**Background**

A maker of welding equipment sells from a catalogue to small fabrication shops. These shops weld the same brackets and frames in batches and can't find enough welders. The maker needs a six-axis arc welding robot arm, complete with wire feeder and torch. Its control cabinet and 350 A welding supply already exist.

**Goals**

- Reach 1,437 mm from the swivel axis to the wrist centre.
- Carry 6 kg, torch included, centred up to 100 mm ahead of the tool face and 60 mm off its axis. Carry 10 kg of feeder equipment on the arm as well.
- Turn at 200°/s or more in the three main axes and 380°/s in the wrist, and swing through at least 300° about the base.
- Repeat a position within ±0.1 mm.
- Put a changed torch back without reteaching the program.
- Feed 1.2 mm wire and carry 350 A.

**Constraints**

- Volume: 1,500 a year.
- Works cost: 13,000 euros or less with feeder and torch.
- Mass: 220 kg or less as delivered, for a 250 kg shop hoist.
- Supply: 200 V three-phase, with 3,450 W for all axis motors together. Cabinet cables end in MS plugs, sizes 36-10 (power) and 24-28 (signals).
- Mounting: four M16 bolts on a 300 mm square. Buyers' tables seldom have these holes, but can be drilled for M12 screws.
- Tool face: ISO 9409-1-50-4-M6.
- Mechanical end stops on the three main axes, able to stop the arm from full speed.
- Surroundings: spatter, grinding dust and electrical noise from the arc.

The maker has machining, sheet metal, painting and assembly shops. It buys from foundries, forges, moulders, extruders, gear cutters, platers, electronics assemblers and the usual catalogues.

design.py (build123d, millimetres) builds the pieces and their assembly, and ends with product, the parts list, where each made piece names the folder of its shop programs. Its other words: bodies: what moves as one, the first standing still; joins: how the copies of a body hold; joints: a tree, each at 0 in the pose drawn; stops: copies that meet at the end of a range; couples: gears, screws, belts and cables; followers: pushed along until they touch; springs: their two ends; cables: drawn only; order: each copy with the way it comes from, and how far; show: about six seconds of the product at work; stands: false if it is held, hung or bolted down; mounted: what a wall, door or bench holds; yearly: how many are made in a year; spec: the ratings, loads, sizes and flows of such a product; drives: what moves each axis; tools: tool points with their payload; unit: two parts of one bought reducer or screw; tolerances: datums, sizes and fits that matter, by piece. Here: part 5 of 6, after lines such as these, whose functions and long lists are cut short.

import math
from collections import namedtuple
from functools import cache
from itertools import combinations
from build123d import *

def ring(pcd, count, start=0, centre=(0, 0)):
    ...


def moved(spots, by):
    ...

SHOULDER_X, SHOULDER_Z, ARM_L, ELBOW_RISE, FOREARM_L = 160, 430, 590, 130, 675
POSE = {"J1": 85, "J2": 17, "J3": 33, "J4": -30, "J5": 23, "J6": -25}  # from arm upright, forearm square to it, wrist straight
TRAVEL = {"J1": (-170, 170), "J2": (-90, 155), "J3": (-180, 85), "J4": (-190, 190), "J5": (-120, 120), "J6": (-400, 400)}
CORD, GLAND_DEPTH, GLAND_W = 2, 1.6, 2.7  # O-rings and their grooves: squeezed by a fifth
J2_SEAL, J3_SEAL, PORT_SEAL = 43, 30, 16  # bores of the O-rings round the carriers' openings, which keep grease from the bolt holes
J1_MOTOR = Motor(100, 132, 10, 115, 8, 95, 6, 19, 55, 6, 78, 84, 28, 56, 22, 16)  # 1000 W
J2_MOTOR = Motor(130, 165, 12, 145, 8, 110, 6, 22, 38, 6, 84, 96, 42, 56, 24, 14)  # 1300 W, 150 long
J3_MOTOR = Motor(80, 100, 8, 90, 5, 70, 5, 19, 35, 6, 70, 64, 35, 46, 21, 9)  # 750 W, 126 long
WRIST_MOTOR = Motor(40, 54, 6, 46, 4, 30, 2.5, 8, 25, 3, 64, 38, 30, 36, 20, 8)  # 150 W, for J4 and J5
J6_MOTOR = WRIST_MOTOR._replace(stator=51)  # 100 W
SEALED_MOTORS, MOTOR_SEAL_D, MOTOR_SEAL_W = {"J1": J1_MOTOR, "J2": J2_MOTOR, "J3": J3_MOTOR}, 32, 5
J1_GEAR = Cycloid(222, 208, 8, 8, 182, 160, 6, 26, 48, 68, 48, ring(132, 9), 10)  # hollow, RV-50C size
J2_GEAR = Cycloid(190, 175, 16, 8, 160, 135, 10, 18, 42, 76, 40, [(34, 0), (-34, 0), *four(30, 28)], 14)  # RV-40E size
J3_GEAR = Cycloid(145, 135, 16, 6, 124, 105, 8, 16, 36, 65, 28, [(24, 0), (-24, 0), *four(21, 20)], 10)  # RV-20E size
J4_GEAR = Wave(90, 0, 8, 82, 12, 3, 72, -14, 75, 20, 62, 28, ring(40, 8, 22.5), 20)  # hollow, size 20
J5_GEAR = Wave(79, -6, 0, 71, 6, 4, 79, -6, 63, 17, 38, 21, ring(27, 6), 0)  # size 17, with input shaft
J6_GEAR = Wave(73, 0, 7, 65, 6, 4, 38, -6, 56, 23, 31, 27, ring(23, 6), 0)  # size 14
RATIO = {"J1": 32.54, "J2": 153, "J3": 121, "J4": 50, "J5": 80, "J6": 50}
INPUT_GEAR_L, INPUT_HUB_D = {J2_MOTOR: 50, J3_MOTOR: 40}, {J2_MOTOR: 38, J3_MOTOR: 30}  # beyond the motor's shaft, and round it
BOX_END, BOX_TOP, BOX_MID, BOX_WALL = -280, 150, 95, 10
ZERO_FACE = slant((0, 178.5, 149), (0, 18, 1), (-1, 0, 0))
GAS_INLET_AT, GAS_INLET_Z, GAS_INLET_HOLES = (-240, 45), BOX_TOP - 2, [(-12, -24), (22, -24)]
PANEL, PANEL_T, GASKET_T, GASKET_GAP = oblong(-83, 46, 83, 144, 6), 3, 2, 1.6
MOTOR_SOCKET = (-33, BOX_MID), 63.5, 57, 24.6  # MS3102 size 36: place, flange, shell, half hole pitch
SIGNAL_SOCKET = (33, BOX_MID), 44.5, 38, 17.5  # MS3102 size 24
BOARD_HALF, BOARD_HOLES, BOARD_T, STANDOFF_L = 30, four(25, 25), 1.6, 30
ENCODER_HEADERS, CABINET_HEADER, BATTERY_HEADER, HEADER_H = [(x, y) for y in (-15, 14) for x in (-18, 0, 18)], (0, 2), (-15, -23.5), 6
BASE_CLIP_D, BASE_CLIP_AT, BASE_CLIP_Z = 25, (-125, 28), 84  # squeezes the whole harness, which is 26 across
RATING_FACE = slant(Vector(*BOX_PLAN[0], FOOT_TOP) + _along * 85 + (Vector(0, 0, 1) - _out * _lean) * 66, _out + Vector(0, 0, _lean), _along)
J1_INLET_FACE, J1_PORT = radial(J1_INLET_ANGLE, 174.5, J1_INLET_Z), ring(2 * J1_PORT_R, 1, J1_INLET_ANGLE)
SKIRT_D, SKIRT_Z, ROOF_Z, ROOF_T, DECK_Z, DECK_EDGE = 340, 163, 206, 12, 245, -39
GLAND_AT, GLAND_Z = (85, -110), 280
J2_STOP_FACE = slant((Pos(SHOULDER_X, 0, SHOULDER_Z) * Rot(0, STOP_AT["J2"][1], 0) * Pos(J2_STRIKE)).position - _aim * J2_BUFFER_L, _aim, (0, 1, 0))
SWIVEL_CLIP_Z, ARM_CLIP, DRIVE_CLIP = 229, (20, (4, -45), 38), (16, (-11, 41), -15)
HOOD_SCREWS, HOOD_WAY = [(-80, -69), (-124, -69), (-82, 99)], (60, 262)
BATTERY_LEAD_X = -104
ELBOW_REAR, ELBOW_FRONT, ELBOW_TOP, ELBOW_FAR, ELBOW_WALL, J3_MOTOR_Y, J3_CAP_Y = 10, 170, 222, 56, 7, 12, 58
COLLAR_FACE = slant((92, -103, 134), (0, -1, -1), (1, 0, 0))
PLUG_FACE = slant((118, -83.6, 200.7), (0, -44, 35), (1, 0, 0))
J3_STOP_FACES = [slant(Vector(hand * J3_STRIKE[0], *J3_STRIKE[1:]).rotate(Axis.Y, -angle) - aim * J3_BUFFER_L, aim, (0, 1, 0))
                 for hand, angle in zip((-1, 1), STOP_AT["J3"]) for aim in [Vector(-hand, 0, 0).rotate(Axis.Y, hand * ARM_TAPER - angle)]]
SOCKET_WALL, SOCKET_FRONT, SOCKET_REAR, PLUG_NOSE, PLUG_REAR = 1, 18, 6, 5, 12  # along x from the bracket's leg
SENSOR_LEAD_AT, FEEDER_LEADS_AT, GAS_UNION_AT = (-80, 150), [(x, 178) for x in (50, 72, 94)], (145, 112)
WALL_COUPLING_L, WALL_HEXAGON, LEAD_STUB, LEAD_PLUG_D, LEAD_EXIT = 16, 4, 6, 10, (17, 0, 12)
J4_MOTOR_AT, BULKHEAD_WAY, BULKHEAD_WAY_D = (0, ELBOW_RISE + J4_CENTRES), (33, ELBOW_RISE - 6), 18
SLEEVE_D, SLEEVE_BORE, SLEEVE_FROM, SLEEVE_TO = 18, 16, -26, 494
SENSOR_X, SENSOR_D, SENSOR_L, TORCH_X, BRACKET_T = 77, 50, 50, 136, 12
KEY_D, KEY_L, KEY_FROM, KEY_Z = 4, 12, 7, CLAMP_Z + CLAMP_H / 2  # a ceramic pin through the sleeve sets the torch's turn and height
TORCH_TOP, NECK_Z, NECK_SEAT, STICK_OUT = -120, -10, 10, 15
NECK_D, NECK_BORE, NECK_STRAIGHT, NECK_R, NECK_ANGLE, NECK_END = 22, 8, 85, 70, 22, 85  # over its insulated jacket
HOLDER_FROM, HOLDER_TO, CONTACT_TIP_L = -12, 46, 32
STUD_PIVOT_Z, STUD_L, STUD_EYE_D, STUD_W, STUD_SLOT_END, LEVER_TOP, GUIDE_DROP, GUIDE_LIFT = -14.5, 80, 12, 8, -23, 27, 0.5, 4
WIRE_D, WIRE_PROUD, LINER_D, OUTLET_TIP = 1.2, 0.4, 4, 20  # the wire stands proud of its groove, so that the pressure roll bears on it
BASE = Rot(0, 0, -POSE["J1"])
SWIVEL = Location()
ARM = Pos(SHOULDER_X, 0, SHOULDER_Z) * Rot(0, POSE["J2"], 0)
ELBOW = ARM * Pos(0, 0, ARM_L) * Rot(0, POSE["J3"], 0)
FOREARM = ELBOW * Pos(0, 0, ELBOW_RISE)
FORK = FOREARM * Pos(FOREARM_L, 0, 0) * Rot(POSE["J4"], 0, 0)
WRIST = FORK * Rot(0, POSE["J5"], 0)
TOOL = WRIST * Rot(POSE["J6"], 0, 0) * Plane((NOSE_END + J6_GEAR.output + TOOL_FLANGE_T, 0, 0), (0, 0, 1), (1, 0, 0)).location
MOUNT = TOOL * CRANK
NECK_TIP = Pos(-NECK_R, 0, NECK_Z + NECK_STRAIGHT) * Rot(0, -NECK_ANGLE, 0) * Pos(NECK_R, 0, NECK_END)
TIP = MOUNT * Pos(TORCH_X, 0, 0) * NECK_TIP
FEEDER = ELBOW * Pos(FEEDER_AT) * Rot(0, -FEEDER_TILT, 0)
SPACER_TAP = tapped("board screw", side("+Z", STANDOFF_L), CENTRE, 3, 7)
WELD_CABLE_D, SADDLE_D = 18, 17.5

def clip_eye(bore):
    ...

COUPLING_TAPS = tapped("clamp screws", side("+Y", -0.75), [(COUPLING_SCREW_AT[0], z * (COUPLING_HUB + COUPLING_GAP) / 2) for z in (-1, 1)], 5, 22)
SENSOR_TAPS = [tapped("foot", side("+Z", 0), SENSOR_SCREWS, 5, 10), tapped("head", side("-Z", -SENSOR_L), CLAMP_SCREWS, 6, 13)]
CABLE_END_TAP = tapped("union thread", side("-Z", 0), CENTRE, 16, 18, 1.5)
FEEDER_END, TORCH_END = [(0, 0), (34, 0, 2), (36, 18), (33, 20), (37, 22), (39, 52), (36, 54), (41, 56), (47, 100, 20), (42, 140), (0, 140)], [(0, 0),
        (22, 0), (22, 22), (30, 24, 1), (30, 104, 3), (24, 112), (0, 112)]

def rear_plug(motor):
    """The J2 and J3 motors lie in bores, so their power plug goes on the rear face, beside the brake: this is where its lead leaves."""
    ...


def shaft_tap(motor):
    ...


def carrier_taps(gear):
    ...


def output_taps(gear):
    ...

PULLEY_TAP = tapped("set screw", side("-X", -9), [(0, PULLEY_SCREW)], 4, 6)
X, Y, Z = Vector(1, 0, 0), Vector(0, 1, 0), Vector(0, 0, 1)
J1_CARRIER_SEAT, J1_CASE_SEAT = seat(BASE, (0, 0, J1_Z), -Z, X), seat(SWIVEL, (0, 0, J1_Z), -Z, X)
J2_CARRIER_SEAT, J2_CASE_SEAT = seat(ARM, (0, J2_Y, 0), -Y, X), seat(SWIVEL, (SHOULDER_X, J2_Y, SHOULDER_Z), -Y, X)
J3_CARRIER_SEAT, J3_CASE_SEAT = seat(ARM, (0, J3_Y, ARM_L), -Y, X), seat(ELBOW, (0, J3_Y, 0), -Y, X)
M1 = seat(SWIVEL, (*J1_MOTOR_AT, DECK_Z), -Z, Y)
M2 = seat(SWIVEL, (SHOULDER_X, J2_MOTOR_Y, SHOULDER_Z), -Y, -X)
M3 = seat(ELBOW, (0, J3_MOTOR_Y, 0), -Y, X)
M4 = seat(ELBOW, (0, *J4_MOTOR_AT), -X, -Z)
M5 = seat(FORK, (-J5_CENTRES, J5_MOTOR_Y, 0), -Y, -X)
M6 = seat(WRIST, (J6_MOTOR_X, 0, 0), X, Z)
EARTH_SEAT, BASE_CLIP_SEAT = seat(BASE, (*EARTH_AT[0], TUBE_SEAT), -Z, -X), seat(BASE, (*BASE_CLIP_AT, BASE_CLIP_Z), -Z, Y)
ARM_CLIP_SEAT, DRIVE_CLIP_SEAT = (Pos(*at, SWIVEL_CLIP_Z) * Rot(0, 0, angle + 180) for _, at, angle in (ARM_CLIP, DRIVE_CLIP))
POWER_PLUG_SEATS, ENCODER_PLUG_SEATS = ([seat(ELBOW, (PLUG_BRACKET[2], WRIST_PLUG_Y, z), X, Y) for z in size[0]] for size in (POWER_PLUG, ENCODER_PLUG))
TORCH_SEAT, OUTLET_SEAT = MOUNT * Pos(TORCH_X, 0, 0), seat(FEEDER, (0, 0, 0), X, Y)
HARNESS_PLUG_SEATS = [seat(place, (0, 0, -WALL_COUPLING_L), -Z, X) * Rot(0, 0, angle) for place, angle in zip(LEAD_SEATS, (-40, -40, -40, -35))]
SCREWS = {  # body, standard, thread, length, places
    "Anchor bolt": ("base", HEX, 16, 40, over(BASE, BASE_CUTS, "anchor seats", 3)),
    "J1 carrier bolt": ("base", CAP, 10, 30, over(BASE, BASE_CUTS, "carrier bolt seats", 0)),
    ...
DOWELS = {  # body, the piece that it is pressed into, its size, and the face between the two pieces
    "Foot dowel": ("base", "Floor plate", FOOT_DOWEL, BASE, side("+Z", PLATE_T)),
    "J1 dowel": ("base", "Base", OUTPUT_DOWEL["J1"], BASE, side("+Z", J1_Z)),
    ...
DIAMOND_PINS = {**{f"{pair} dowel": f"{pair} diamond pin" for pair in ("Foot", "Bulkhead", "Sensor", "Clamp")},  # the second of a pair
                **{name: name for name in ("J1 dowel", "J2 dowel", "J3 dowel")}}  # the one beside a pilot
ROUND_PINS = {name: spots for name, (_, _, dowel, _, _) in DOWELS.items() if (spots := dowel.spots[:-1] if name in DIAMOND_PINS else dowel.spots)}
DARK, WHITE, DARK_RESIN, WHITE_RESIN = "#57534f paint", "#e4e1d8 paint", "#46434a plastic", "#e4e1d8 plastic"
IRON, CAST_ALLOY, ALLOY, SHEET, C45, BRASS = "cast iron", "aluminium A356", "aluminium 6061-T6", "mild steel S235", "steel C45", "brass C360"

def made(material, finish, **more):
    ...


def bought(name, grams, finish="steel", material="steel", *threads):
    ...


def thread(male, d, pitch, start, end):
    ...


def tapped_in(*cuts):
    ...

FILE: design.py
def servo(axis, link, motor, rating, grams):
    sealed = axis in SEALED_MOTORS
    name = f"{axis} AC servo motor 200 V {rating} 6000 rpm, flange {motor.square}, with {'oil seal, ' * sealed}24 V brake and 17-bit absolute encoder"
    return [(link, f"{axis} stator", bought(name, round(0.6 * grams), "black paint")),
            (f"{axis} rotor", f"{axis} rotor", bought(name, round(0.19 * grams), "steel", "steel",
                    *[tapped_in(shaft_tap(motor))] * (motor in INPUT_GEAR_L))),
            ([link] * 2, f"{axis} motor bearing", bought(name, round(0.006 * motor.shaft ** 3))),
            *[(link, f"{axis} motor seal", bought(name, 4, "black rubber", "rubber FKM"))] * sealed,
            (link, f"{axis} brake", bought(name, round(0.17 * grams), "blackened steel")),
            (link, f"{axis} encoder", bought(name, round(0.03 * grams), "black plastic", "PBT-GF30"))]


def cycloidal(axis, case_link, carrier_link, gear, motor, size, grams):
    name = f"{size} cycloidal reducer {RATIO[axis]}:1 with angular contact main bearings and lip seal"
    return [(case_link, f"{axis} reducer case", bought(name, round(0.3 * grams), DARK if gear is J2_GEAR else "steel")),
            (carrier_link, f"{axis} reducer carrier", bought(name, round(0.64 * grams), "steel", "steel", tapped_in(carrier_taps(gear)))),
            ([case_link] * 2, f"{axis} main bearing", bought(name, round(0.03 * grams))),
            ("J1 centre gear", "J1 centre gear", bought(name, 2300)) if gear is J1_GEAR else (f"{axis} rotor", f"{axis} input gear",
                    bought(name, round(0.035 * grams))),
            (case_link, f"{axis} case O-ring", {"bought": f"ORING {gear.pilot - 2 * GLAND_DEPTH:g}x{CORD}"}),
            (case_link, f"{axis} motor O-ring", {"bought": f"ORING {motor.pilot - 2.4:g}x1.5"})]


def strain_wave(axis, case_link, input_body, output_link, gear, size, grams):
    name = f"sealed strain wave reducer {size} {RATIO[axis]}:1 with crossed roller bearing"
    return [(case_link, f"{axis} circular spline", bought(name, grams[0])), (case_link, f"{axis} crossed rollers", bought(name, grams[1])),
            (input_body, f"{axis} wave generator", bought(name, grams[2])),
            (output_link, f"{axis} flexspline", bought(name, grams[3], "steel", "steel", tapped_in(output_taps(gear))))]


def band_clamp(bore):
    return bought(f"DIN 3016 wrap-round cable clamp, rubber-lined steel, closes to {bore}", round(0.6 * bore), "zinc steel")


POWER_PAIR = "keyed, latched 6-way power connector, pitch 3, 600 V 5 A: snap-in panel socket and cable plug"
SIGNAL_PAIR = "keyed, latched 8-way signal connector, pitch 2, one pole for the screen: snap-in panel socket and cable plug"
FEED_MOTOR = "wire feed gear motor 24 V 65 W with encoder and insulated shaft"
SWAN_NECK = "exchangeable 350 A swan neck, 22 degrees: copper tube insulated in a steel jacket, with key pin and insulated union nut"
PIECES = [  # the body of each copy, the piece's name, what it is
    ("base", "Floor plate", made(SHEET, "#4a4542 paint")),
    ("base", "Base", made(IRON, DARK)),
    (["base"] * 4, "Anchor washer", {"bought": "ISO7089 M16"}),
    ("base", "Rating plate", made("aluminium 5052-H32", "aluminium")),
    ("base", "Zero plate", made("aluminium 5052-H32", "aluminium")),
    ("base", "Connector gasket", made("rubber NBR", "black rubber")),
    ("base", "Connector plate", made(SHEET, DARK)),
    ("base", "Motor socket", bought("MS3102A36-10 keyed panel socket, 48 pins, 500 V 13 A", 150, "#5b6048 paint", "aluminium")),
    ("base", "Signal socket", bought("MS3102A24-28 keyed panel socket, 24 pins", 70, "#5b6048 paint", "aluminium")),
    (["base"] * 4, "Board spacer", bought("hexagon spacer M3 x 30, male and female", 6, "brass", "brass", thread(True, 3, 0.5, 0, -PANEL_T),
                                          tapped_in(SPACER_TAP))),
    ("base", "Encoder board", made("FR4", "green plastic")),
    ("base", "Gas inlet", bought("shielding gas inlet block with filter and flow indicator", 380, "aluminium", "aluminium")),

    ("base", "Cable tube", made(C45, "blackened steel")),
    ("base", "Cable tube O-ring", {"bought": f"ORING {J1_GEAR.bore - 2 * GLAND_DEPTH:g}x{CORD}"}),
    (["base"] * 2, "Earth lug", bought("toothed ring terminal 2.5 mm2 for M4", 2, "tin", "copper")),
    (["base"] * 4, "Well plug", bought("ribbed blanking plug for a 7 hole", 1, "black rubber", "rubber NBR")),
    ("base", "J1 port O-ring", {"bought": f"ORING {PORT_SEAL}x{CORD}"}),
    ("base", "J1 inlet plug", bought("DIN 906 headless screw plug M10 x 1", 4, "zinc steel", "steel", thread(True, 10, 1, 0, -8))),
    ("base", "Base harness clamp", band_clamp(BASE_CLIP_D)),
    ("base", "J1 stop pin", made("alloy steel 42CrMo4", "blackened steel")),
    ("base", "J1 bumper", bought("urethane tube 19.6 x 27 x 44, 95 Shore A", 14, "#6b6560 plastic", "TPU")),
    *cycloidal("J1", "swivel", "base", J1_GEAR, J1_MOTOR, "hollow RV-50C", 14600),
    *servo("J1", "swivel", J1_MOTOR, "1000 W 3.2 N m", 4500),
    ("J1 rotor", "J1 pinion", made("case-hardening steel 16MnCr5", "steel")),
    ("swivel", "Swivel body", made(IRON, DARK)),
    ("swivel", "J1 stop dog", made(C45, "blackened steel")),
    ("swivel", "Arm harness clamp", band_clamp(ARM_CLIP[0])),
    ("swivel", "Drive harness clamp", band_clamp(DRIVE_CLIP[0])),
    ("swivel", "Swivel cover", made("steel DC01", DARK)),
    ("swivel", "Lip seal", bought("radial shaft seal 45 x 55 x 8 NBR", 11, "black rubber", "rubber NBR")),
    ("swivel", "Centre bearing outer", bought("ball bearing 6811 55 x 72 x 9", 53)),
    ("J1 centre gear", "Centre bearing inner", bought("ball bearing 6811 55 x 72 x 9", 30)),
    (["swivel"] * 3, "Deck plug", bought("ribbed blanking plug for a 20 hole", 2, "black rubber", "rubber NBR")),
    ("swivel", "Motor hood", made("PC-ABS V0", DARK_RESIN)),
    ("swivel", "Hood grommet", bought("split sleeve grommet for a 30 hole", 7, "black rubber", "rubber NBR")),
    ("swivel", "Cable bracket", made(SHEET, DARK)),
    ("swivel", "Battery pack", bought("encoder backup battery pack 3.6 V, three ER6 primary cells with fuse and plug", 70, "black plastic", "PVC")),
    ("swivel", "Battery cover", made("PC-ABS V0", DARK_RESIN)),
    ("swivel", "Weld coupler", bought("insulated welding cable coupler 400 A on a foot", 260, "black plastic", "bakelite")),
    (["swivel"] * 2, "Lifting post", made(C45, DARK, threads=thread(True, 12, 1.75, -4, -18))),
    (["swivel"] * 3, "Eye bolt", bought("DIN 580 eye bolt M12", 180, "zinc steel", "steel", thread(True, 12, 1.75, 0, -20.5))),
    ("swivel", "Conduit gland", bought("conduit fitting M36 x 1.5", 40, "black plastic", "PA6", thread(True, 36, 1.5, 0, -11))),
    ("swivel", "J2 bumper", bought("urethane profile damper 40 x 35, stroke 16, 115 J", 35, "#6b6560 plastic", "TPU")),
    ("swivel", "J2 rear bumper", bought("urethane profile damper 45 x 55, stroke 18, 160 J", 50, "#6b6560 plastic", "TPU")),
    (["swivel"] + ["upper arm"] * 4, "Grease plug", bought("DIN 908 screw plug M10 x 1 with gasket", 8, "zinc steel", "steel",
            thread(True, 10, 1, 0, -8))),
    ("swivel", "J2 vent plug", bought("DIN 906 headless screw plug M10 x 1", 4, "zinc steel", "steel", thread(True, 10, 1, 0, -8))),
    *cycloidal("J2", "swivel", "upper arm", J2_GEAR, J2_MOTOR, "RV-40E", 9300),
    *servo("J2", "swivel", J2_MOTOR, "1300 W 4.1 N m", 7200),
    ("swivel", "Shoulder cap", made("aluminium 1050-H14", DARK)),
    ("upper arm", "Upper arm", made(CAST_ALLOY, WHITE)),
    ("upper arm", "J2 carrier O-ring", {"bought": f"ORING {J2_SEAL}x{CORD}"}),
    ("upper arm", "J3 carrier O-ring", {"bought": f"ORING {J3_SEAL}x{CORD}"}),
    (["upper arm"] * 4, "Port O-ring", {"bought": f"ORING {PORT_SEAL}x{CORD}"}),
    (["upper arm"] * 6, "J2 carrier washer", {"bought": "ISO7089 M14"}),
    (["upper arm"] * 6, "J3 carrier washer", {"bought": "ISO7089 M10"}),
    (["upper arm"] * 2, "Cable saddle", band_clamp(SADDLE_D)),
    *cycloidal("J3", "elbow", "upper arm", J3_GEAR, J3_MOTOR, "RV-20E", 4700),
    *servo("J3", "elbow", J3_MOTOR, "750 W 2.4 N m", 2900),
    ("elbow", "Elbow housing", made(CAST_ALLOY, WHITE)),
    (["elbow"] * 2, "J3 bumper", bought("counterbored urethane stop buffer 30 x 16 for M5, 70 Shore D", 12, WHITE_RESIN, "TPU")),
    ("elbow", "Elbow cap", made("aluminium 1050-H14", WHITE)),
    ("elbow", "Conduit collar", bought("swivelling metal conduit fitting M36 x 1.5", 210, "zinc steel", "brass", thread(True, 36, 1.5, 0, -14))),
    ("elbow", "Access plug", bought("barbed blanking plug 20", 3, "#3c4450 plastic", "rubber NBR")),
    ("elbow", "Access cover", made("aluminium 5052-H32", WHITE)),
    ("elbow", "Hand hole cover", made("aluminium 5052-H32", WHITE)),
    ("elbow", "Shaft guard", made("PC-ABS V0", DARK_RESIN)),
    (["elbow"] * 4, "Lead coupling", bought("M8 circular connector wall coupling, 60 V 4 A a pole, each with its own keying, body M12 x 1.5", 20,
                                            "brass", "brass", thread(True, 12, 1.5, 0, -WALL_COUPLING_L),
                                            thread(True, 8, 1, WALL_HEXAGON, WALL_HEXAGON + LEAD_STUB),
                                            thread(True, 8, 1, -WALL_COUPLING_L, -WALL_COUPLING_L - LEAD_STUB))),
    (["elbow"] * 8, "Lead plug", bought("keyed M8 circular connector, angled cable plug", 6, "black plastic", "brass", thread(False, 8, 1, 0, LEAD_STUB + 1.5))),
    ("elbow", "Gas union", bought("bulkhead elbow hose union M12 x 1.5", 45, "brass", "brass", thread(True, 12, 1.5, 0, -8))),
    ("elbow", "Bulkhead", made(ALLOY, WHITE)),
    ("elbow", "Plug bracket", made("steel DC01", "zinc steel")),
    (["elbow"] * 2, "Wrist socket", bought(POWER_PAIR, 3, "white plastic", "PA6")),
    (["elbow"] * 2, "Wrist plug", bought(POWER_PAIR, 2, "white plastic", "PA6")),
    (["elbow"] * 2, "Wrist encoder socket", bought(SIGNAL_PAIR, 2, "black plastic", "PA6")),
    (["elbow"] * 2, "Wrist encoder plug", bought(SIGNAL_PAIR, 1, "black plastic", "PA6")),
    ("elbow", "Bulkhead grommet", bought(f"split strain relief grommet for an {BULKHEAD_WAY_D} hole", 3, "black rubber", "rubber NBR")),
    ("fork", "Sleeve grommet", bought("split flanged sleeve grommet for a 16 hole", 1, "black rubber", "rubber NBR")),
    # Both its rings are pressed, so the roll shaft's bearing has the wider C3 clearance
    ("elbow", "Roll shaft bearing outer", bought("ball bearing 6806-2RS C3 30 x 42 x 7", 16)),
    ("J4 shaft", "Roll shaft bearing inner", bought("ball bearing 6806-2RS C3 30 x 42 x 7", 9)),
    *servo("J4", "elbow", WRIST_MOTOR, "150 W 0.48 N m", 800),
    (["elbow", "fork"], "Motor plate", made(SHEET, "zinc steel")),
    (["J4 rotor", "J5 rotor"], "Pulley", bought("HTD timing pulley 15-5M-09, keyed bore 8", 16, "aluminium", "aluminium", tapped_in(PULLEY_TAP))),
    ("J5 input", "Plain pulley", bought("HTD timing pulley 15-5M-09 without flanges, keyed bore 8", 13, "aluminium", "aluminium",
                                        tapped_in(PULLEY_TAP))),
    ("J4 shaft", "Roll pulley", made(C45, "blackened steel")),
    ("elbow", "J4 belt", bought("HTD timing belt 210-5M-09", 8, "black rubber", "rubber CR")),
    ("elbow", "Rear cover", made("PC-ABS V0", WHITE_RESIN)),
    ("elbow", "Forearm tube", made(CAST_ALLOY, WHITE)),
    ("J4 shaft", "Roll shaft", made("structural steel S355", "blackened steel")),
    ("J4 shaft", "Roll coupling", bought("backlash-free disc coupling 56 x 43 with clamp hubs, bores 25, 25 N m", 210, "aluminium", "aluminium",
                                         tapped_in(COUPLING_TAPS))),
    ("J4 shaft", "Sleeve bush", made("acetal (POM)", "white plastic")),
    ("fork", "Cable sleeve", made("stainless steel 304", "stainless steel")),
    *strain_wave("J4", "elbow", "J4 shaft", "fork", J4_GEAR, "size 20, hollow, light,", (450, 40, 200, 310)),
    ("fork", "Wrist fork", made(CAST_ALLOY, WHITE)),
    ("fork", "Fork end cap", bought("rubber-coated sealing cap 50 x 7", 14, "black rubber", "rubber NBR")),
    *servo("J5", "fork", WRIST_MOTOR, "150 W 0.48 N m", 800),
    ("fork", "J5 belt", bought("HTD timing belt 315-5M-09", 12, "black rubber", "rubber CR")),
    *strain_wave("J5", "fork", "J5 input", "wrist", J5_GEAR, "size 17, high torque, with input shaft,", (430, 25, 75, 115)),
    (["fork"] * 2, "Side cover", made("PC-ABS V0", WHITE_RESIN)),
    ("fork", "Wrist bearing outer", bought("ball bearing 6811-2RS 55 x 72 x 9", 53)),
    ("wrist", "Wrist bearing inner", bought("ball bearing 6811-2RS 55 x 72 x 9", 30)),
    ("fork", "Bearing retainer", made("steel DC01", "zinc steel")),
    ("wrist", "Wrist body", made(CAST_ALLOY, WHITE)),
    (["wrist"] * 6, "J5 output washer", {"bought": "ISO7089 M4"}),
    ("wrist", "Wrist journal", made("aluminium 7075-T6", "aluminium")),
    ("wrist", "Wrist nose", made(ALLOY, WHITE)),
    *servo("J6", "wrist", J6_MOTOR, "100 W 0.32 N m", 650),
    *strain_wave("J6", "wrist", "J6 rotor", "tool", J6_GEAR, "size 14, high torque,", (360, 20, 60, 80)),
    ("tool", "Tool flange", made(C45, "zinc steel")),
    ("tool", "Torch bracket", made(ALLOY, "aluminium")),
    ("tool", "Shock sensor", bought("torch shock sensor 24 V, trips at 30 N on the tip", 380, "black plastic", "aluminium", tapped_in(*SENSOR_TAPS))),
    ("tool", "Torch clamp", made(ALLOY, "aluminium")),
    ("tool", "Clamp cap", made(ALLOY, "aluminium")),
    ("tool", "Torch sleeve", made("phenolic laminate", "#3a2a20 plastic")),
    ("tool", "Torch body", made(BRASS, "brass", threads=thread(True, 16, 1.5, TORCH_TOP - 4, TORCH_TOP - 16)
                                + thread(True, 30, 1.5, NECK_SEAT - 13, NECK_SEAT))),
    ("tool", "Torch key", bought(f"zirconia ceramic dowel {KEY_D} x {KEY_L}", 1, "white plastic", "ceramic")),
    ("tool", "Torch neck", bought(SWAN_NECK, 400, "black paint", "copper", [
        {"male": True, "d": 14, "pitch": 1, "from": list((NECK_TIP * Pos(0, 0, HOLDER_FROM)).position), "to": list((NECK_TIP * Pos(0, 0, -1)).position)}])),
    ("tool", "Neck nut", bought(SWAN_NECK, 35, "black plastic", "brass", thread(False, 30, 1.5, -12, 4))),
    ("tool", "Tip holder", made(BRASS, "brass", threads=thread(True, 20, 1.5, HOLDER_FROM + 6, HOLDER_FROM + 19))),
    ("tool", "Contact tip", bought("contact tip M6 for 1.2 wire", 14, "copper", "copper", thread(True, 6, 1, 0, -8))),
    ("tool", "Nozzle insulator", bought("nozzle insulator 350 A, glass-mica ceramic for 400 C, with brass thread sleeves", 30, "#d8d2c4 plastic", "ceramic",
                                        thread(False, 20, 1.5, -9, 8), thread(True, 22, 1.5, 20, 30))),
    ("tool", "Gas nozzle", made("copper", "nickel", threads=thread(False, 22, 1.5, 20, 34))),
    ("tool", "Torch cable front end", bought("torch end fitting of a 350 A MIG power cable", 190, "#c8324a plastic", "brass",
                                             tapped_in(CABLE_END_TAP))),
    ("elbow", "Torch cable rear end", bought("feeder end fitting of a 350 A MIG power cable", 320, "#b8283e plastic", "brass",
                                             tapped_in(CABLE_END_TAP))),
    ("elbow", "Feeder bracket", made("structural steel S355", "zinc steel")),
    ("elbow", "Feeder insulator", made("acetal (POM)", "black plastic")),
    (["elbow"] * 2, "Frame bush", made("phenolic laminate", "#3a2a20 plastic")),
    (["elbow"] * 2, "Frame washer", {"bought": "ISO7089 M6"}),
    ("elbow", "Feeder frame", made(ALLOY, "aluminium")),
    ("elbow", "Feed motor", bought(FEED_MOTOR, 1100, "black paint")),
    ("feed roll", "Feed motor shaft", bought(FEED_MOTOR, 50)),
    ("feed roll", "Feed roll", made("tool steel O1", "steel")),
    ("pressure lever", "Pressure lever", made(ALLOY, "aluminium")),
    ("elbow", "Lever pivot", bought("ISO 7379 shoulder screw 8 x 12, M6", 12, "steel", "steel", thread(True, 6, 1, 0, -11))),
    ("pressure lever", "Pressure roll shim", bought("bearing spacer 8 x 12 x 1.6", 1)),
    ("pressure lever", "Pressure roll inner", {"bought": "BEARING 608"}),
    ("pressure roll", "Pressure roll outer", {"bought": "BEARING 608"}),
    ("tension stud", "Tension stud", bought(f"DIN 444 eye bolt M5 x {STUD_L}", 16, "zinc steel", "steel", thread(True, 5, 0.8, STUD_L - 22, STUD_L))),
    ("elbow", "Stud pivot", {"bought": "ISO2338 5x20"}),
    ("tension stud", "Stud spacer", bought("spacer sleeve 5.3 x 8 x 35", 8, "zinc steel")),
    ("spring guide", "Spring guide", made(BRASS, "brass")),
    ("tension stud", "Pressure spring", made("spring steel", "steel")),
    ("tension stud", "Tension nut", bought("knurled knob M5 with brass bush", 6, "black plastic", "bakelite", thread(False, 5, 0.8, 0, 14))),
    ("elbow", "Wire inlet", bought("wire conduit quick coupling with inlet guide M12 x 1.5", 150, "nickel", "brass", thread(True, 12, 1.5, 0, -22))),
    ("elbow", "Wire outlet", made(BRASS, "brass", threads=thread(True, 16, 1.5, 129, 141))),
    ("elbow", "Liner nipple", bought("end nipple M5 of a sheathed steel wire liner, bore 1.6, mouth coned to 4.2", 4, "brass", "brass",
                                     thread(True, 5, 0.8, OUTLET_TIP, OUTLET_TIP + 7))),
    ("elbow", "Outlet cap", made(ALLOY, "aluminium")),
    ("elbow", "Cable lug", bought("tubular cable lug 60 mm2 for M8", 40, "tin", "copper")),
    ("elbow", "Lug washer", bought("DIN 6796 conical washer M8", 3, "zinc steel")),
    ("elbow", "Weld cable clamp", band_clamp(SADDLE_D)),
    ("elbow", "Gas nipple", bought("hose nipple M5", 5, "brass", "brass", thread(True, 5, 0.8, 0, -5))),
    ("elbow", "Gas valve", bought("shielding gas solenoid valve 24 V 4 W", 130, "black plastic", "brass")),
    *[([body] * len(ROUND_PINS[name]), name, {"bought": f"ISO2338 {dowel.d}x{dowel.length}"})
      for name, (body, _, dowel, _, _) in DOWELS.items() if name in ROUND_PINS],
    *[(body, DIAMOND_PINS[name], bought(f"hardened diamond locating pin {dowel.d} x {dowel.length}, shank p6, head e7",
                                        round(0.005 * dowel.d ** 2 * dowel.length, 1)))
      for name, (body, _, dowel, _, _) in DOWELS.items() if name in DIAMOND_PINS],
    *[([body] * len(places), name, {"bought": f"{standard} M{d}x{length}", "finish": "zinc steel"})
      for name, (body, standard, d, length, places) in SCREWS.items()]]
BODY_OF = {f"{name}-{k}": body for bodies, name, _ in PIECES for k, body in enumerate([bodies] if isinstance(bodies, str) else bodies, 1)}


# ---------------------------------------------------------------- joints and order of assembly
def point(frame, *at):
    return [round(v, 4) for v in (frame * Pos(*at)).position]


def way(frame, direction):
    return [round(v, 6) for v in ((frame * Pos(Vector(direction).normalized())).position - frame.position)]


def hinge(name, fixed, moving, frame, axis=Z, **more):
    limits = {"range": [limit - POSE[name] for limit in TRAVEL[name]]} if name in TRAVEL else {}
    return {"name": name, "type": "hinge", "on": fixed, "moves": moving, "at": point(frame, 0, 0, 0), "axis": way(frame, axis), **limits, **more}


def put(names, frame=None, direction=Z, travel=150):
    """One step: the copies or all copies of the pieces named come from that direction."""
    every = [c for name in names.split(", ") for c in ([c for c in BODY_OF if c.rpartition("-")[0] == name] or [name])]
    return {"put": every, **({"from": way(frame, direction), "travel": travel} if frame is not None else {})}


def along(name, frame, *moves):
    """One step by several straight moves, from its place outward."""
    return {**put(name), "path": [[round(v * Vector(move).length, 3) for v in way(frame, move)] for move in moves]}


def drive(name, travel=None):
    _, _, _, length, places = SCREWS[name]
    return put(name, places[0], Z, travel or length + 25)


def pin(name):
    _, _, dowel, frame, face = DOWELS[name]
    return put(", ".join(sorted({name, DIAMOND_PINS.get(name, name)})), frame, face.out, dowel.length + 20)


def one_by_one(name, frame, direction):
    step = put(name, frame, direction)
    return [{**step, "put": [copy]} for copy in step["put"]]


def group(name, *order):
    return {"group": name, "steps": list(order)}


def motor_parts(axis):
    return ", ".join(f"{axis} {part}" for part in ("stator", "rotor", "motor bearing", "brake", "encoder") + ("motor seal",) * (axis in SEALED_MOTORS))


def cycloid_group(axis, place):
    return group(f"{axis} reducer", put(f"{axis} reducer case, {axis} reducer carrier, {axis} main bearing"),
                 put(f"{axis} case O-ring", place, -Z, 60))


def wave_parts(axis):
    return ", ".join(f"{axis} {part}" for part in ("circular spline", "crossed rollers", "flexspline", "wave generator"))


# The harness is made up on the connector panel. While the pedestal lies on its side, open below, the harness is drawn up the J1 tube,
# plugs first and one behind the other; its loop is laid, and it is clamped and earthed. It follows the arm as that is built; the split
# grommets close round it, and the covers go on last. Each belt is hooked slack over its flanged pulley and tensioned in the slots
ORDER = [
    cycloid_group("J1", J1_CASE_SEAT),
    group("centre gear", put("J1 centre gear"), put("Centre bearing outer, Centre bearing inner", SWIVEL)),
    group("J1 gear", put("@J1 reducer"), put("@centre gear", SWIVEL)),
    group("foot", put("Base"), pin("J1 dowel"), put("Well plug, J1 port O-ring", BASE), put("J1 stop pin", BASE), put("J1 bumper", BASE),
          drive("J1 bumper screw", 90), put("J1 inlet plug", BASE, J1_INLET_FACE.out, 40), put("Gas inlet", BASE), drive("Gas inlet screw"),
          put("Rating plate", BASE, RATING_FACE.out), drive("Rating plate screw"), put("Zero plate", BASE, ZERO_FACE.out), drive("Zero plate screw")),
    group("tube", put("Cable tube"), put("Cable tube O-ring", BASE)),
    group("connector panel", put("Connector plate"), put("Earth lug-2", BASE, X), drive("Panel earth screw"),
          put("Motor socket, Signal socket", BASE, -X), drive("Socket screw"), put("Board spacer", BASE, X),
          put("Encoder board", BASE, X), drive("Board screw")),
    group("pedestal", put("Swivel body"), put("Deck plug", SWIVEL), put("Lip seal", SWIVEL, -Z), put("@J1 gear", SWIVEL, -Z), drive("J1 case bolt"),
          put("J1 stop dog", SWIVEL, -Z), drive("Stop dog screw"),
          put("@foot", SWIVEL, -Z), drive("J1 carrier bolt", 130), put("@tube", SWIVEL, -Z, 220), drive("Cable tube screw", 110),
          put("Connector gasket", BASE, -X), put("@connector panel", BASE, -X), drive("Connector plate screw"),
          put("Earth lug-1, Base harness clamp", BASE, -Z), drive("Earth screw", 110), drive("Base clamp screw", 110)),
    put("Floor plate"), pin("Foot dowel"), put("@pedestal", SWIVEL), put("Anchor washer", BASE, Z, 40), drive("Anchor bolt"),
    *[{**put(name, SWIVEL), "turn": {"at": [*at, SWIVEL_CLIP_Z], "axis": [0, 0, 1], "angle": -math.copysign(90, at[1]) - angle}}
      for name, (_, at, angle) in (("Arm harness clamp", ARM_CLIP), ("Drive harness clamp", DRIVE_CLIP))],
    drive("Swivel clamp screw", 110),
    group("J1 motor", put(motor_parts("J1")), put("J1 motor O-ring", M1), put("J1 pinion", M1), drive("Pinion set screw")),
    put("Hood grommet", SWIVEL, -X), put("@J1 motor", M1, -Z, 300), drive("J1 motor bolt", 170), put("Grease plug-1", SWIVEL),
    put("Conduit gland", SWIVEL),
    put("J2 bumper", SWIVEL, J2_STOP_FACE.out), drive("J2 bumper screw"), put("J2 rear bumper", SWIVEL), drive("J2 rear bumper screw", 80),
    cycloid_group("J2", J2_CASE_SEAT), put("@J2 reducer", SWIVEL, -Y), drive("J2 case bolt"),
    group("J2 motor", put(motor_parts("J2")), put("J2 motor O-ring", M2), put("J2 input gear", M2), drive("J2 input screw")),
    put("@J2 motor", M2, -Z, 220), drive("J2 motor bolt", 180), put("J2 vent plug", SWIVEL, -X, 40),
    group("arm", put("Upper arm"), put("J2 carrier O-ring, J3 carrier O-ring, Port O-ring", ARM, Y, 40), pin("J2 dowel"), pin("J3 dowel")),
    put("@arm", ARM, -Y), *one_by_one("J2 carrier washer", ARM, -Y), drive("J2 carrier bolt", 130),
    cycloid_group("J3", J3_CASE_SEAT),
    group("J3 motor", put(motor_parts("J3")), put("J3 motor O-ring", M3), put("J3 input gear", M3), drive("J3 input screw")),
    group("J4 gear", put(wave_parts("J4")), put("Roll coupling", FOREARM, -X), put("Roll shaft", FOREARM, -X), drive("Coupling clamp screw"),
          put("Sleeve bush", FOREARM, -X)),
    group("bulkhead", put("Bulkhead"), put("Roll shaft bearing outer, Roll shaft bearing inner", ELBOW, -X), put("Roll pulley", ELBOW, -X)),
    group("J4 motor", put(motor_parts("J4")), put("Motor plate-1", M4), drive("J4 motor screw", 130), put("Pulley-1", M4),
          drive("J4 rotor set screw")),
    group("elbow", put("Elbow housing"), put("@J3 reducer", ELBOW, -Y), drive("J3 case bolt"), put("@J3 motor", M3, -Z, 180),
          drive("J3 motor bolt", 150), pin("Forearm dowel"), pin("Bulkhead dowel"), put("Shaft guard", ELBOW, X, 200),
          put("Forearm tube", ELBOW, X), drive("Forearm bolt", 340), put("@J4 gear", ELBOW, X, 560), drive("J4 gear screw"),
          put("@bulkhead", ELBOW, -X), drive("Bulkhead screw"), put("Roll pulley set screw-1", ELBOW, -Y, 70),
          put("Roll pulley set screw-2", ELBOW, Z, 100),
          put("Conduit collar", ELBOW, COLLAR_FACE.out),
          *[put(f"{name}-{k}", ELBOW, face.out, 40) for k, face in enumerate(J3_STOP_FACES, 1) for name in ("J3 bumper", "J3 bumper screw")],
          put("Lead coupling-1, Lead coupling-2, Lead coupling-3, Gas union", ELBOW, Y), put("Lead coupling-4", ELBOW, X)),
    put("@elbow", ELBOW, Y, 200), *one_by_one("J3 carrier washer", ARM, -Y), drive("J3 carrier bolt", 130),
    put("Grease plug-2, Grease plug-3, Grease plug-4, Grease plug-5", ARM, -Y),
    put("Cable saddle", ARM, -X), drive("Saddle screw"),
    group("fork", put("Wrist fork"), pin("J4 dowel"), put("Cable sleeve", FORK, -X)),
    put("@fork", FORK, X, 560), drive("J4 output screw", 260), put("Fork end cap", FORK, X, 160),
    *[along(f"Lead plug-{k}", ELBOW, (0, -LEAD_STUB - 0.5, 0), (0, 0, -22), (78 - x, 14, -24), (0, 80, 0)) for k, (x, _) in enumerate(FEEDER_LEADS_AT, 1)],
    along("Lead plug-4", ELBOW, (-28, 0, 0), (0, 28, 22), PLUG_FACE.out * 90),
    put("@J4 motor", ELBOW, -X, 200), put("J4 belt", ELBOW, -X), drive("J4 plate screw"), put("Sleeve grommet, Bulkhead grommet", ELBOW, -X),
    group("wrist plugs", put("Plug bracket"), put("Wrist socket, Wrist encoder socket", ELBOW, X, 60),
          put("Wrist plug, Wrist encoder plug", ELBOW, -X, 60)),
    put("@wrist plugs", ELBOW, Y), drive("Plug bracket screw"), put("Hand hole cover", ELBOW, Y), drive("Hand hole screw"),
    put("Access cover", ELBOW, PLUG_FACE.out), drive("Access cover screw"), put("Access plug", ELBOW, PLUG_FACE.out),
    put("Rear cover", ELBOW, -X), drive("Rear cover screw", 70),
    put("Elbow cap", ELBOW, Y), drive("Elbow cap screw"), put("Shoulder cap", SWIVEL, Y), drive("Shoulder cap screw"),
    put("Swivel cover", SWIVEL), drive("Swivel cover screw"), put("Motor hood", SWIVEL, Z, 300), drive("Hood screw", 180),
    put("Cable bracket", SWIVEL, Z, 220), drive("Cable bracket screw"), put("Battery pack", SWIVEL, Z, 180), put("Battery cover", SWIVEL, Z, 180),
    drive("Battery cover screw", 90), put("Weld coupler", SWIVEL, -Y), drive("Coupler screw"), put("Lifting post", SWIVEL, Z, 300),
    put("Eye bolt", SWIVEL),
    group("wrist", put("Wrist body"), pin("J5 dowel")), put("@wrist", WRIST, X),
    group("J5 gear", put(wave_parts("J5")), put("Plain pulley-1", FORK, -Y), drive("J5 input set screw")),
    put("@J5 gear", FORK, -Y), drive("J5 gear screw"), put("J5 output washer", FORK, Y), drive("J5 output screw", 110),
    put("Wrist journal", FORK, Y), drive("Journal screw"),
    put("Wrist bearing outer, Wrist bearing inner", FORK, Y), put("Bearing retainer", FORK, Y), drive("Retainer screw"),
    group("J5 motor", put(motor_parts("J5")), put("Motor plate-2", M5), drive("J5 motor screw", 120), put("Pulley-2", M5),
          drive("J5 rotor set screw")),
    put("@J5 motor", FORK, -Y), put("J5 belt", FORK, -Y), drive("J5 plate screw"),
    group("nose", put("Wrist nose"), put(motor_parts("J6"), M6, -Z), drive("J6 motor screw", 120), put(wave_parts("J6"), M6), drive("J6 gear screw")),
    put("@nose", WRIST, X, 110), drive("Nose screw", 100), put("Side cover-1", FORK, -Y), drive("Belt cover screw"), put("Side cover-2", FORK, Y),
    drive("Cable cover screw"),
    group("flange", put("Tool flange"), pin("J6 dowel"), pin("Tool pin")), put("@flange", TOOL), drive("J6 output screw"),
    group("torch", put("Torch body"), put("Torch sleeve", MOUNT, -Z), put("Torch key", MOUNT, -X)),
    group("clamp", put("Torch clamp"), pin("Clamp dowel")),
    group("torch mount", put("Torch bracket"), pin("Sensor dowel"), put("Shock sensor", MOUNT, -Z), drive("Sensor foot screw"),
          put("@clamp", MOUNT, -Z), drive("Sensor head screw")),
    put("@torch mount", TOOL), drive("Tool screw"), put("@torch", MOUNT, X), put("Clamp cap", MOUNT, X), drive("Torch clamp screw"),
    put("Torch neck, Neck nut", MOUNT, Z, 40), put("Tip holder", TIP, Z, 40), put("Contact tip", TIP, Z, 40), put("Nozzle insulator", TIP, Z, 110),
    put("Gas nozzle", TIP, Z, 70),
    put("Torch cable front end", MOUNT, -Z, 60),
    put("Feeder bracket", ELBOW), drive("Feeder bracket screw", 110), put("Feed motor, Feed motor shaft", FEEDER, Y), drive("Feed motor screw", 100),
    put("Frame bush", FEEDER, Y), put("Frame washer", FEEDER, Y), put("Feeder insulator", FEEDER, -Y), put("Feeder frame", FEEDER, -Y),
    drive("Feeder frame screw", 110),
    put("Feed roll", FEEDER, -Y), drive("Feed roll set screw", 70), put("Wire inlet", FEEDER, -X),
    group("outlet", put("Wire outlet"), put("Liner nipple", FEEDER, -X)), put("@outlet", FEEDER, -Y), put("Outlet cap", FEEDER, -Y),
    drive("Outlet cap screw"),
    group("lever", put("Pressure lever"), put("Pressure roll shim", FEEDER, Y), put("Pressure roll inner, Pressure roll outer", FEEDER, Y),
          drive("Pressure roll axle")),
    put("@lever", FEEDER, -Y), put("Lever pivot", FEEDER, -Y), pin("Lever stop"), put("Tension stud", FEEDER, -Y), put("Stud pivot", FEEDER, -X),
    put("Stud spacer", FEEDER), put("Spring guide", FEEDER), put("Pressure spring", FEEDER), put("Tension nut", FEEDER),
    put("Cable lug", FEEDER, -Y), put("Lug washer", FEEDER, -Y), drive("Lug bolt"), put("Weld cable clamp", ELBOW, -Y), drive("Weld clamp screw"),
    put("Gas nipple", FEEDER, Y), put("Gas valve", FEEDER, Y), drive("Valve screw", 60),
    put("Torch cable rear end", FEEDER, X), put("Lead plug-5, Lead plug-6, Lead plug-7", ELBOW, Y, 40), put("Lead plug-8", ELBOW, X, 40)]


# ---------------------------------------------------------------- cables
def route(body, frame, *stations):
    """Stations (place, direction) of a cable on one body."""
    return [(body, Vector(point(frame, *at)), Vector(way(frame, direction))) for at, direction in stations]


def beside(stations, offset):
    """The same route, moved aside: one cable of a bundle."""
    u, out = stations[0][2].cross(Vector(0.3, 0.1, 0.9)), []
    for body, at, direction in stations:
        u = (u - direction * u.dot(direction)).normalized()
        out.append((body, at + u * offset[0] + direction.cross(u) * offset[1], direction))
    return out


def packed(sizes, places, bore):
    """The places that cables of these sizes take when a clamp of that bore closes on them."""
    places = [complex(*at) for at in places]
    for _ in range(400):
        for a, b in combinations(range(len(sizes)), 2):
            apart = places[b] - places[a]
            push = apart * max((sizes[a] + sizes[b]) / 2 / abs(apart) - 1, 0) / 2
            places[a], places[b] = places[a] - push, places[b] + push
        places = [at * min((bore - d) / 2 / abs(at), 1) for at, d in zip(places, sizes)]
    return [(at.real, at.imag) for at in places]


def cable(d, finish, stations):
    return {"d": d, "finish": finish, "through": [[body, [round(v, 1) for v in at], [round(v, 3) for v in direction]]
            for body, at, direction in stations]}


BLACK, GREY, RED, ORANGE, BLUE = "black rubber", "#70747a plastic", "#c03040 plastic", "#f0a030 plastic", "#3a7fb0 plastic"
# Between its clamps in base and swivel body the harness lies free for 750, in a loop that winds and unwinds with J1.
J1_LOOP = route("base", BASE, ((-58, -48, 54), (0.55, -0.8, -0.15)), ((18, -98, 45), X), ((92, -5, 43), Y), ((46, 94, 43), -X), ((0, 50, 48), -Y))
THROUGH_J1 = (route("base", BASE, ((-178, -6, 70), (1, 0.15, -0.1))) + route("base", BASE_CLIP_SEAT, (clip_eye(BASE_CLIP_D), Y)) + J1_LOOP
              + route("base", BASE, ((0, 0, 100), Z)) + route("swivel", SWIVEL, ((0, 0, 203), Z)))
TO_GLAND = (route("swivel", ARM_CLIP_SEAT, (clip_eye(ARM_CLIP[0]), Y))
            + route("swivel", SWIVEL, ((62, -79, 241), (0.61, -0.79, 0)), ((*GLAND_AT, 275), Z)))
# The conduit slides in the upper arm, where its bends keep the slack for J2 and J3.
CONDUIT = (route("swivel", SWIVEL, ((*GLAND_AT, GLAND_Z + 16), Z))
           + route("upper arm", ARM, ((21, -180, 40), (0.25, -0.05, 1)), ((2, -166, 165), (-0.35, 0, 1)), ((-18, -170, 310), (0, 0.2, 1)),
                   ((-14, -148, 455), (0.15, -0.4, 1)), ((64, -184, 570), (1, 0, 1)))
           + route("elbow", ELBOW * COLLAR_FACE.plane.location, ((0, 0, 40), -Z)))
INTO_ELBOW = route("elbow", ELBOW * COLLAR_FACE.plane.location, ((0, 0, -24), -Z))
TO_WRIST_PLUGS = route("elbow", ELBOW, ((116, -48, 170), (0.45, 0.9, 0)), ((128, 6, 162), (-0.1, 0.85, -0.5)))
THROUGH_J4 = (route("elbow", ELBOW, ((ELBOW_REAR, *BULKHEAD_WAY), -X), ((-27, *BULKHEAD_WAY), -X), ((-44, 16, 127), (0, -32, 6)),
                    ((-27, 0, ELBOW_RISE), X))
              + route("fork", FORK, ((SLEEVE_TO - FOREARM_L, 0, 0), X)))
THROUGH_J5 = (route("fork", FORK, ((-160, 21, 6), (0, 1, 0.15)), ((-159, 46, 9), (0.1, 1, 0.1)), ((-144, 62, 16), (0.85, 0.15, 0.5)),
                    ((-120, 62, 26), X), ((-19, 66, 0), X))
              + route("wrist", WRIST, ((0, 47, 0), -Y), ((0, 25, 0), -Y), ((21, 2, 11), (1, 0, 0.5))))
WRIST_LEADS = [  # diameter, finish, where it starts, its plug, its place in the bundle, its way from there, its last stretch
    (5, BLACK, "motor socket", POWER_PLUG_SEATS[0], (2.2, 2.5), THROUGH_J4,
     route("fork", FORK, ((-148, 10, 0), X))),  # J5 power and brake
    (4, GREY, "J5 header", ENCODER_PLUG_SEATS[0], (-2.3, 2), THROUGH_J4,
     route("fork", FORK, ((-161, 21, -2), Y), ((-161, 40, -2), Y), ((-145, 56.5, 0), X))),  # J5 encoder
    (5, BLACK, "motor socket", POWER_PLUG_SEATS[1], (2.2, -2.5), THROUGH_J4 + THROUGH_J5,
     route("wrist", WRIST, ((62, 9, 24), X), ((109, 0, 24), X))),  # J6 power and brake
    (4, GREY, "J6 header", ENCODER_PLUG_SEATS[1], (-2.3, -2), THROUGH_J4 + THROUGH_J5,
     route("wrist", WRIST, ((63, 0, 22), X)))]  # J6 encoder
TORCH_ARCH = route("elbow", ELBOW, ((314, -14, 397), (0.8, 0.3, 0.5)), ((439, 81, 519), (0.6, 0.65, 0.45)), ((564, 203, 514), (0.7, 0.5, -0.5)),
                   ((677, 228, 356), (0.35, -0.3, -0.9)))

TORCH_CABLE = (route("elbow", OUTLET_SEAT, ((0, 0, 125 + FEEDER_END[-1][1]), Z)) + TORCH_ARCH
               + route("tool", TORCH_SEAT, ((0, 0, TORCH_TOP - TORCH_END[-1][1]), Z)))
LINER = (route("elbow", FEEDER, ((OUTLET_TIP + 30, 0, 0), X)) + TORCH_CABLE + route("tool", TORCH_SEAT, ((0, 0, NECK_Z + NECK_STRAIGHT), Z))
         + route("tool", TIP, ((0, 0, -NECK_END), Z), ((0, 0, HOLDER_TO - 8), Z)))
TO_J3 = route("elbow", ELBOW, ((94, -46, 146), (0.05, 0.5, -0.85)), ((92, -28, 108), (-0.1, 0.5, -0.85)), ((80, 6, 76), (-0.45, 0.55, -0.7)))
DEVICE_LEADS = [  # diameter, finish, where it starts, its way to the wall coupling, and the device's own lead from there
    (5, BLACK, "motor socket", route("elbow", ELBOW, ((86, -40, 154), (-0.1, 1, 0)), ((84, 0, 156), Y)),
     route("elbow", FEEDER, ((11, 88, -39.7), (-0.4, 0, 0.9)))),  # feed motor
    (4, GREY, "signal socket", route("elbow", ELBOW, ((98, -40, 154), (0.3, 1, 0)), ((104, 2, 154), Y)),
     route("elbow", FEEDER, ((8, 107, -33.5), (-0.4, 0, 0.9)))),  # its encoder
    (4, BLACK, "motor socket", route("elbow", ELBOW, ((108, -40, 156), (0.5, 1, 0)), ((121, 4, 155), Y)),
     route("elbow", ELBOW, ((90, 55, 214), (-0.1, -1, 0.3)), ((84, 35, 232), Z))),  # gas valve
    (5, BLACK, "signal socket", route("elbow", ELBOW, ((104, -52, 176), (0.4, 0.8, 0.4)), ((124, -40, 181), X)),
     route("elbow", ELBOW, ((166, -110, 256), (-0.1, 0, 1)), ((200, -66, 365), (0.7, 0.35, 0.55)))
     + beside(TORCH_ARCH, (-12, -21)) + route("tool", MOUNT, ((TORCH_X + 6, 24, -220), Z), ((SENSOR_X + 6, 50, -45), Z),
                                              ((SENSOR_X, SENSOR_D / 2, -14), -Y)))]  # shock sensor
ARM_LEADS = [  # diameter, finish, where it starts, and its last stretch
    (7, BLACK, "motor socket", TO_J3 + route("elbow", M3, ((35, 35, -33), -Z), ((35, 35, -62), -Z), (rear_plug(J3_MOTOR), -X))),  # J3 power and brake
    (6, BLUE, "gas inlet", route("elbow", ELBOW, ((108, -48, 142), (0.45, 0.45, -0.75)), ((138, -2, 102), (0.2, 1, 0)),
                                 ((GAS_UNION_AT[0], ELBOW_FAR - 16, GAS_UNION_AT[1]), Y))),  # gas
    *[(d, finish, source, beside(TO_WRIST_PLUGS, place) + route("elbow", plug, ((0, 0, SOCKET_FRONT), -Z)))
      for d, finish, source, plug, place, _, _ in WRIST_LEADS],
    (4, GREY, "J3 header", beside(TO_J3, (6, 0)) + route("elbow", M3, ((43, 24, -36), -Z), ((44, 14, -76), (-0.05, -0.4, -1)),
                                                         ((30, 0, -113), (-0.6, -0.3, -0.7)))),  # J3 encoder
    (4, BLACK, "motor socket", route("elbow", ELBOW, ((56, -5.6, 162), Y))),  # J4 power and brake
    (4, GREY, "J4 header", route("elbow", ELBOW, ((102.5, -5, 163.5), Y))),  # J4 encoder
    *[(d, finish, source, inside + route("elbow", plug, (LEAD_EXIT, -X)))
      for (d, finish, source, inside, _), plug in zip(DEVICE_LEADS, HARNESS_PLUG_SEATS)]]
IN_DRIVE_CLIP = route("swivel", DRIVE_CLIP_SEAT, (clip_eye(DRIVE_CLIP[0]), -Y))
TO_HOOD = IN_DRIVE_CLIP + route("swivel", SWIVEL, ((4, 62, 252), (-0.65, 0.45, 0.6)), ((DECK_EDGE + 8, *HOOD_WAY), -X))
TO_DRUM = IN_DRIVE_CLIP + route("swivel", SWIVEL, ((50, 66, 262), (0.65, 0.1, 0.75)), ((94, 48, 338), (0.35, -0.1, 1)))
TO_BATTERY = beside(TO_HOOD, (-2.7, -5.7)) + route("swivel", SWIVEL, ((-112, 68, 258), -X), ((-153.5, 30, 252), -Y), ((-154, -34, 250), -Y),
                                               ((-134, -54.5, 250), X), ((-114, -54, 250), X),
                                             ((BATTERY_LEAD_X, -64, 252), -Y), ((BATTERY_LEAD_X, -85.6, 252), -Y))
SWIVEL_LEADS = [
    (8, BLACK, "motor socket", beside(TO_HOOD, (-4, 0)) + route("swivel", SWIVEL, ((-64, 60, 263), -X), ((-99, 58, 297), Z))),  # J1 power and brake
    (8, BLACK, "motor socket", beside(TO_DRUM, (4, 0))
     + route("swivel", M2, ((56, 55, -64), -Z), ((54, 54, -76), (-0.2, 0, -1)), (rear_plug(J2_MOTOR), -X))),  # J2 power and brake
    (4, GREY, "J1 header", beside(TO_HOOD, (0, 5.5)) + route("swivel", SWIVEL, ((-46, 66, 264), -X), ((-72, 64, 292), Z),
            ((-82, 58, 338), (-0.3, -0.2, 1)), ((-99, 35, 359.5), -Y))),  # J1 encoder
    (4, GREY, "J2 header", beside(TO_DRUM, (1.3, -5.7))
     + route("swivel", M2, ((64, 50, -64), -Z), ((58, 42, -92), (-0.25, -0.5, -0.8)), ((49, 18, -124), (-0.3, -0.7, -0.6)),
                           ((35, 0, -134), (-0.8, -0.55, -0.2)))),  # J2 encoder
    (1.6, RED, "battery plus pin", beside(TO_BATTERY, (0.8, 0))),  # battery, plus
    (1.6, BLACK, "battery minus pin", beside(TO_BATTERY, (-0.8, 0)))]  # battery, minus


HEADERS = {**dict(zip(("battery plus pin", "battery minus pin"), moved([(-1, 0), (1, 0)], BATTERY_HEADER))),
           **{f"J{k} header": at for k, at in enumerate(ENCODER_HEADERS, 1)}}
HEADER_X = BOX_END - GASKET_GAP + STANDOFF_L + BOARD_T + HEADER_H


def on_header(at):
    return HEADER_X, *moved([at], SIGNAL_SOCKET[0])[0]


def harness():
    """The leads from the base's connector box, side by side."""
    sizes, leads = [d for d, *_ in ARM_LEADS + SWIVEL_LEADS], []
    in_base = packed(sizes, [ring(6 * math.sqrt(k + 1), 1, 137.5 * k)[0] for k in range(len(sizes))], BASE_CLIP_D)
    in_arm = packed(sizes[:len(ARM_LEADS)], in_base, ARM_CLIP[0])
    for k, ((d, finish, source, last), (u, v)) in enumerate(zip(ARM_LEADS + SWIVEL_LEADS, in_base)):
        first = {"motor socket": [((BOX_END + 7.5, MOTOR_SOCKET[0][0] - u, BOX_MID - v), X)],
                 "signal socket": [((BOX_END + 7.5, SIGNAL_SOCKET[0][0], z := BOX_MID + math.copysign(8, v)), X), ((BOX_END + 23, 14, z), -Y),
                                   ((HEADER_X, -9, z), X)],
                 **{name: [(on_header(at), X)] for name, at in HEADERS.items()},
                 "gas inlet": [((*GAS_INLET_AT, GAS_INLET_Z - 16), -Z)]}[source]
        up_the_arm = beside(THROUGH_J1 + TO_GLAND + CONDUIT + INTO_ELBOW, in_arm[k])[len(THROUGH_J1):] if k < len(in_arm) else []
        leads.append(cable(d, finish, route("base", BASE, *first) + beside(THROUGH_J1, (u, v)) + up_the_arm + last))
    return leads
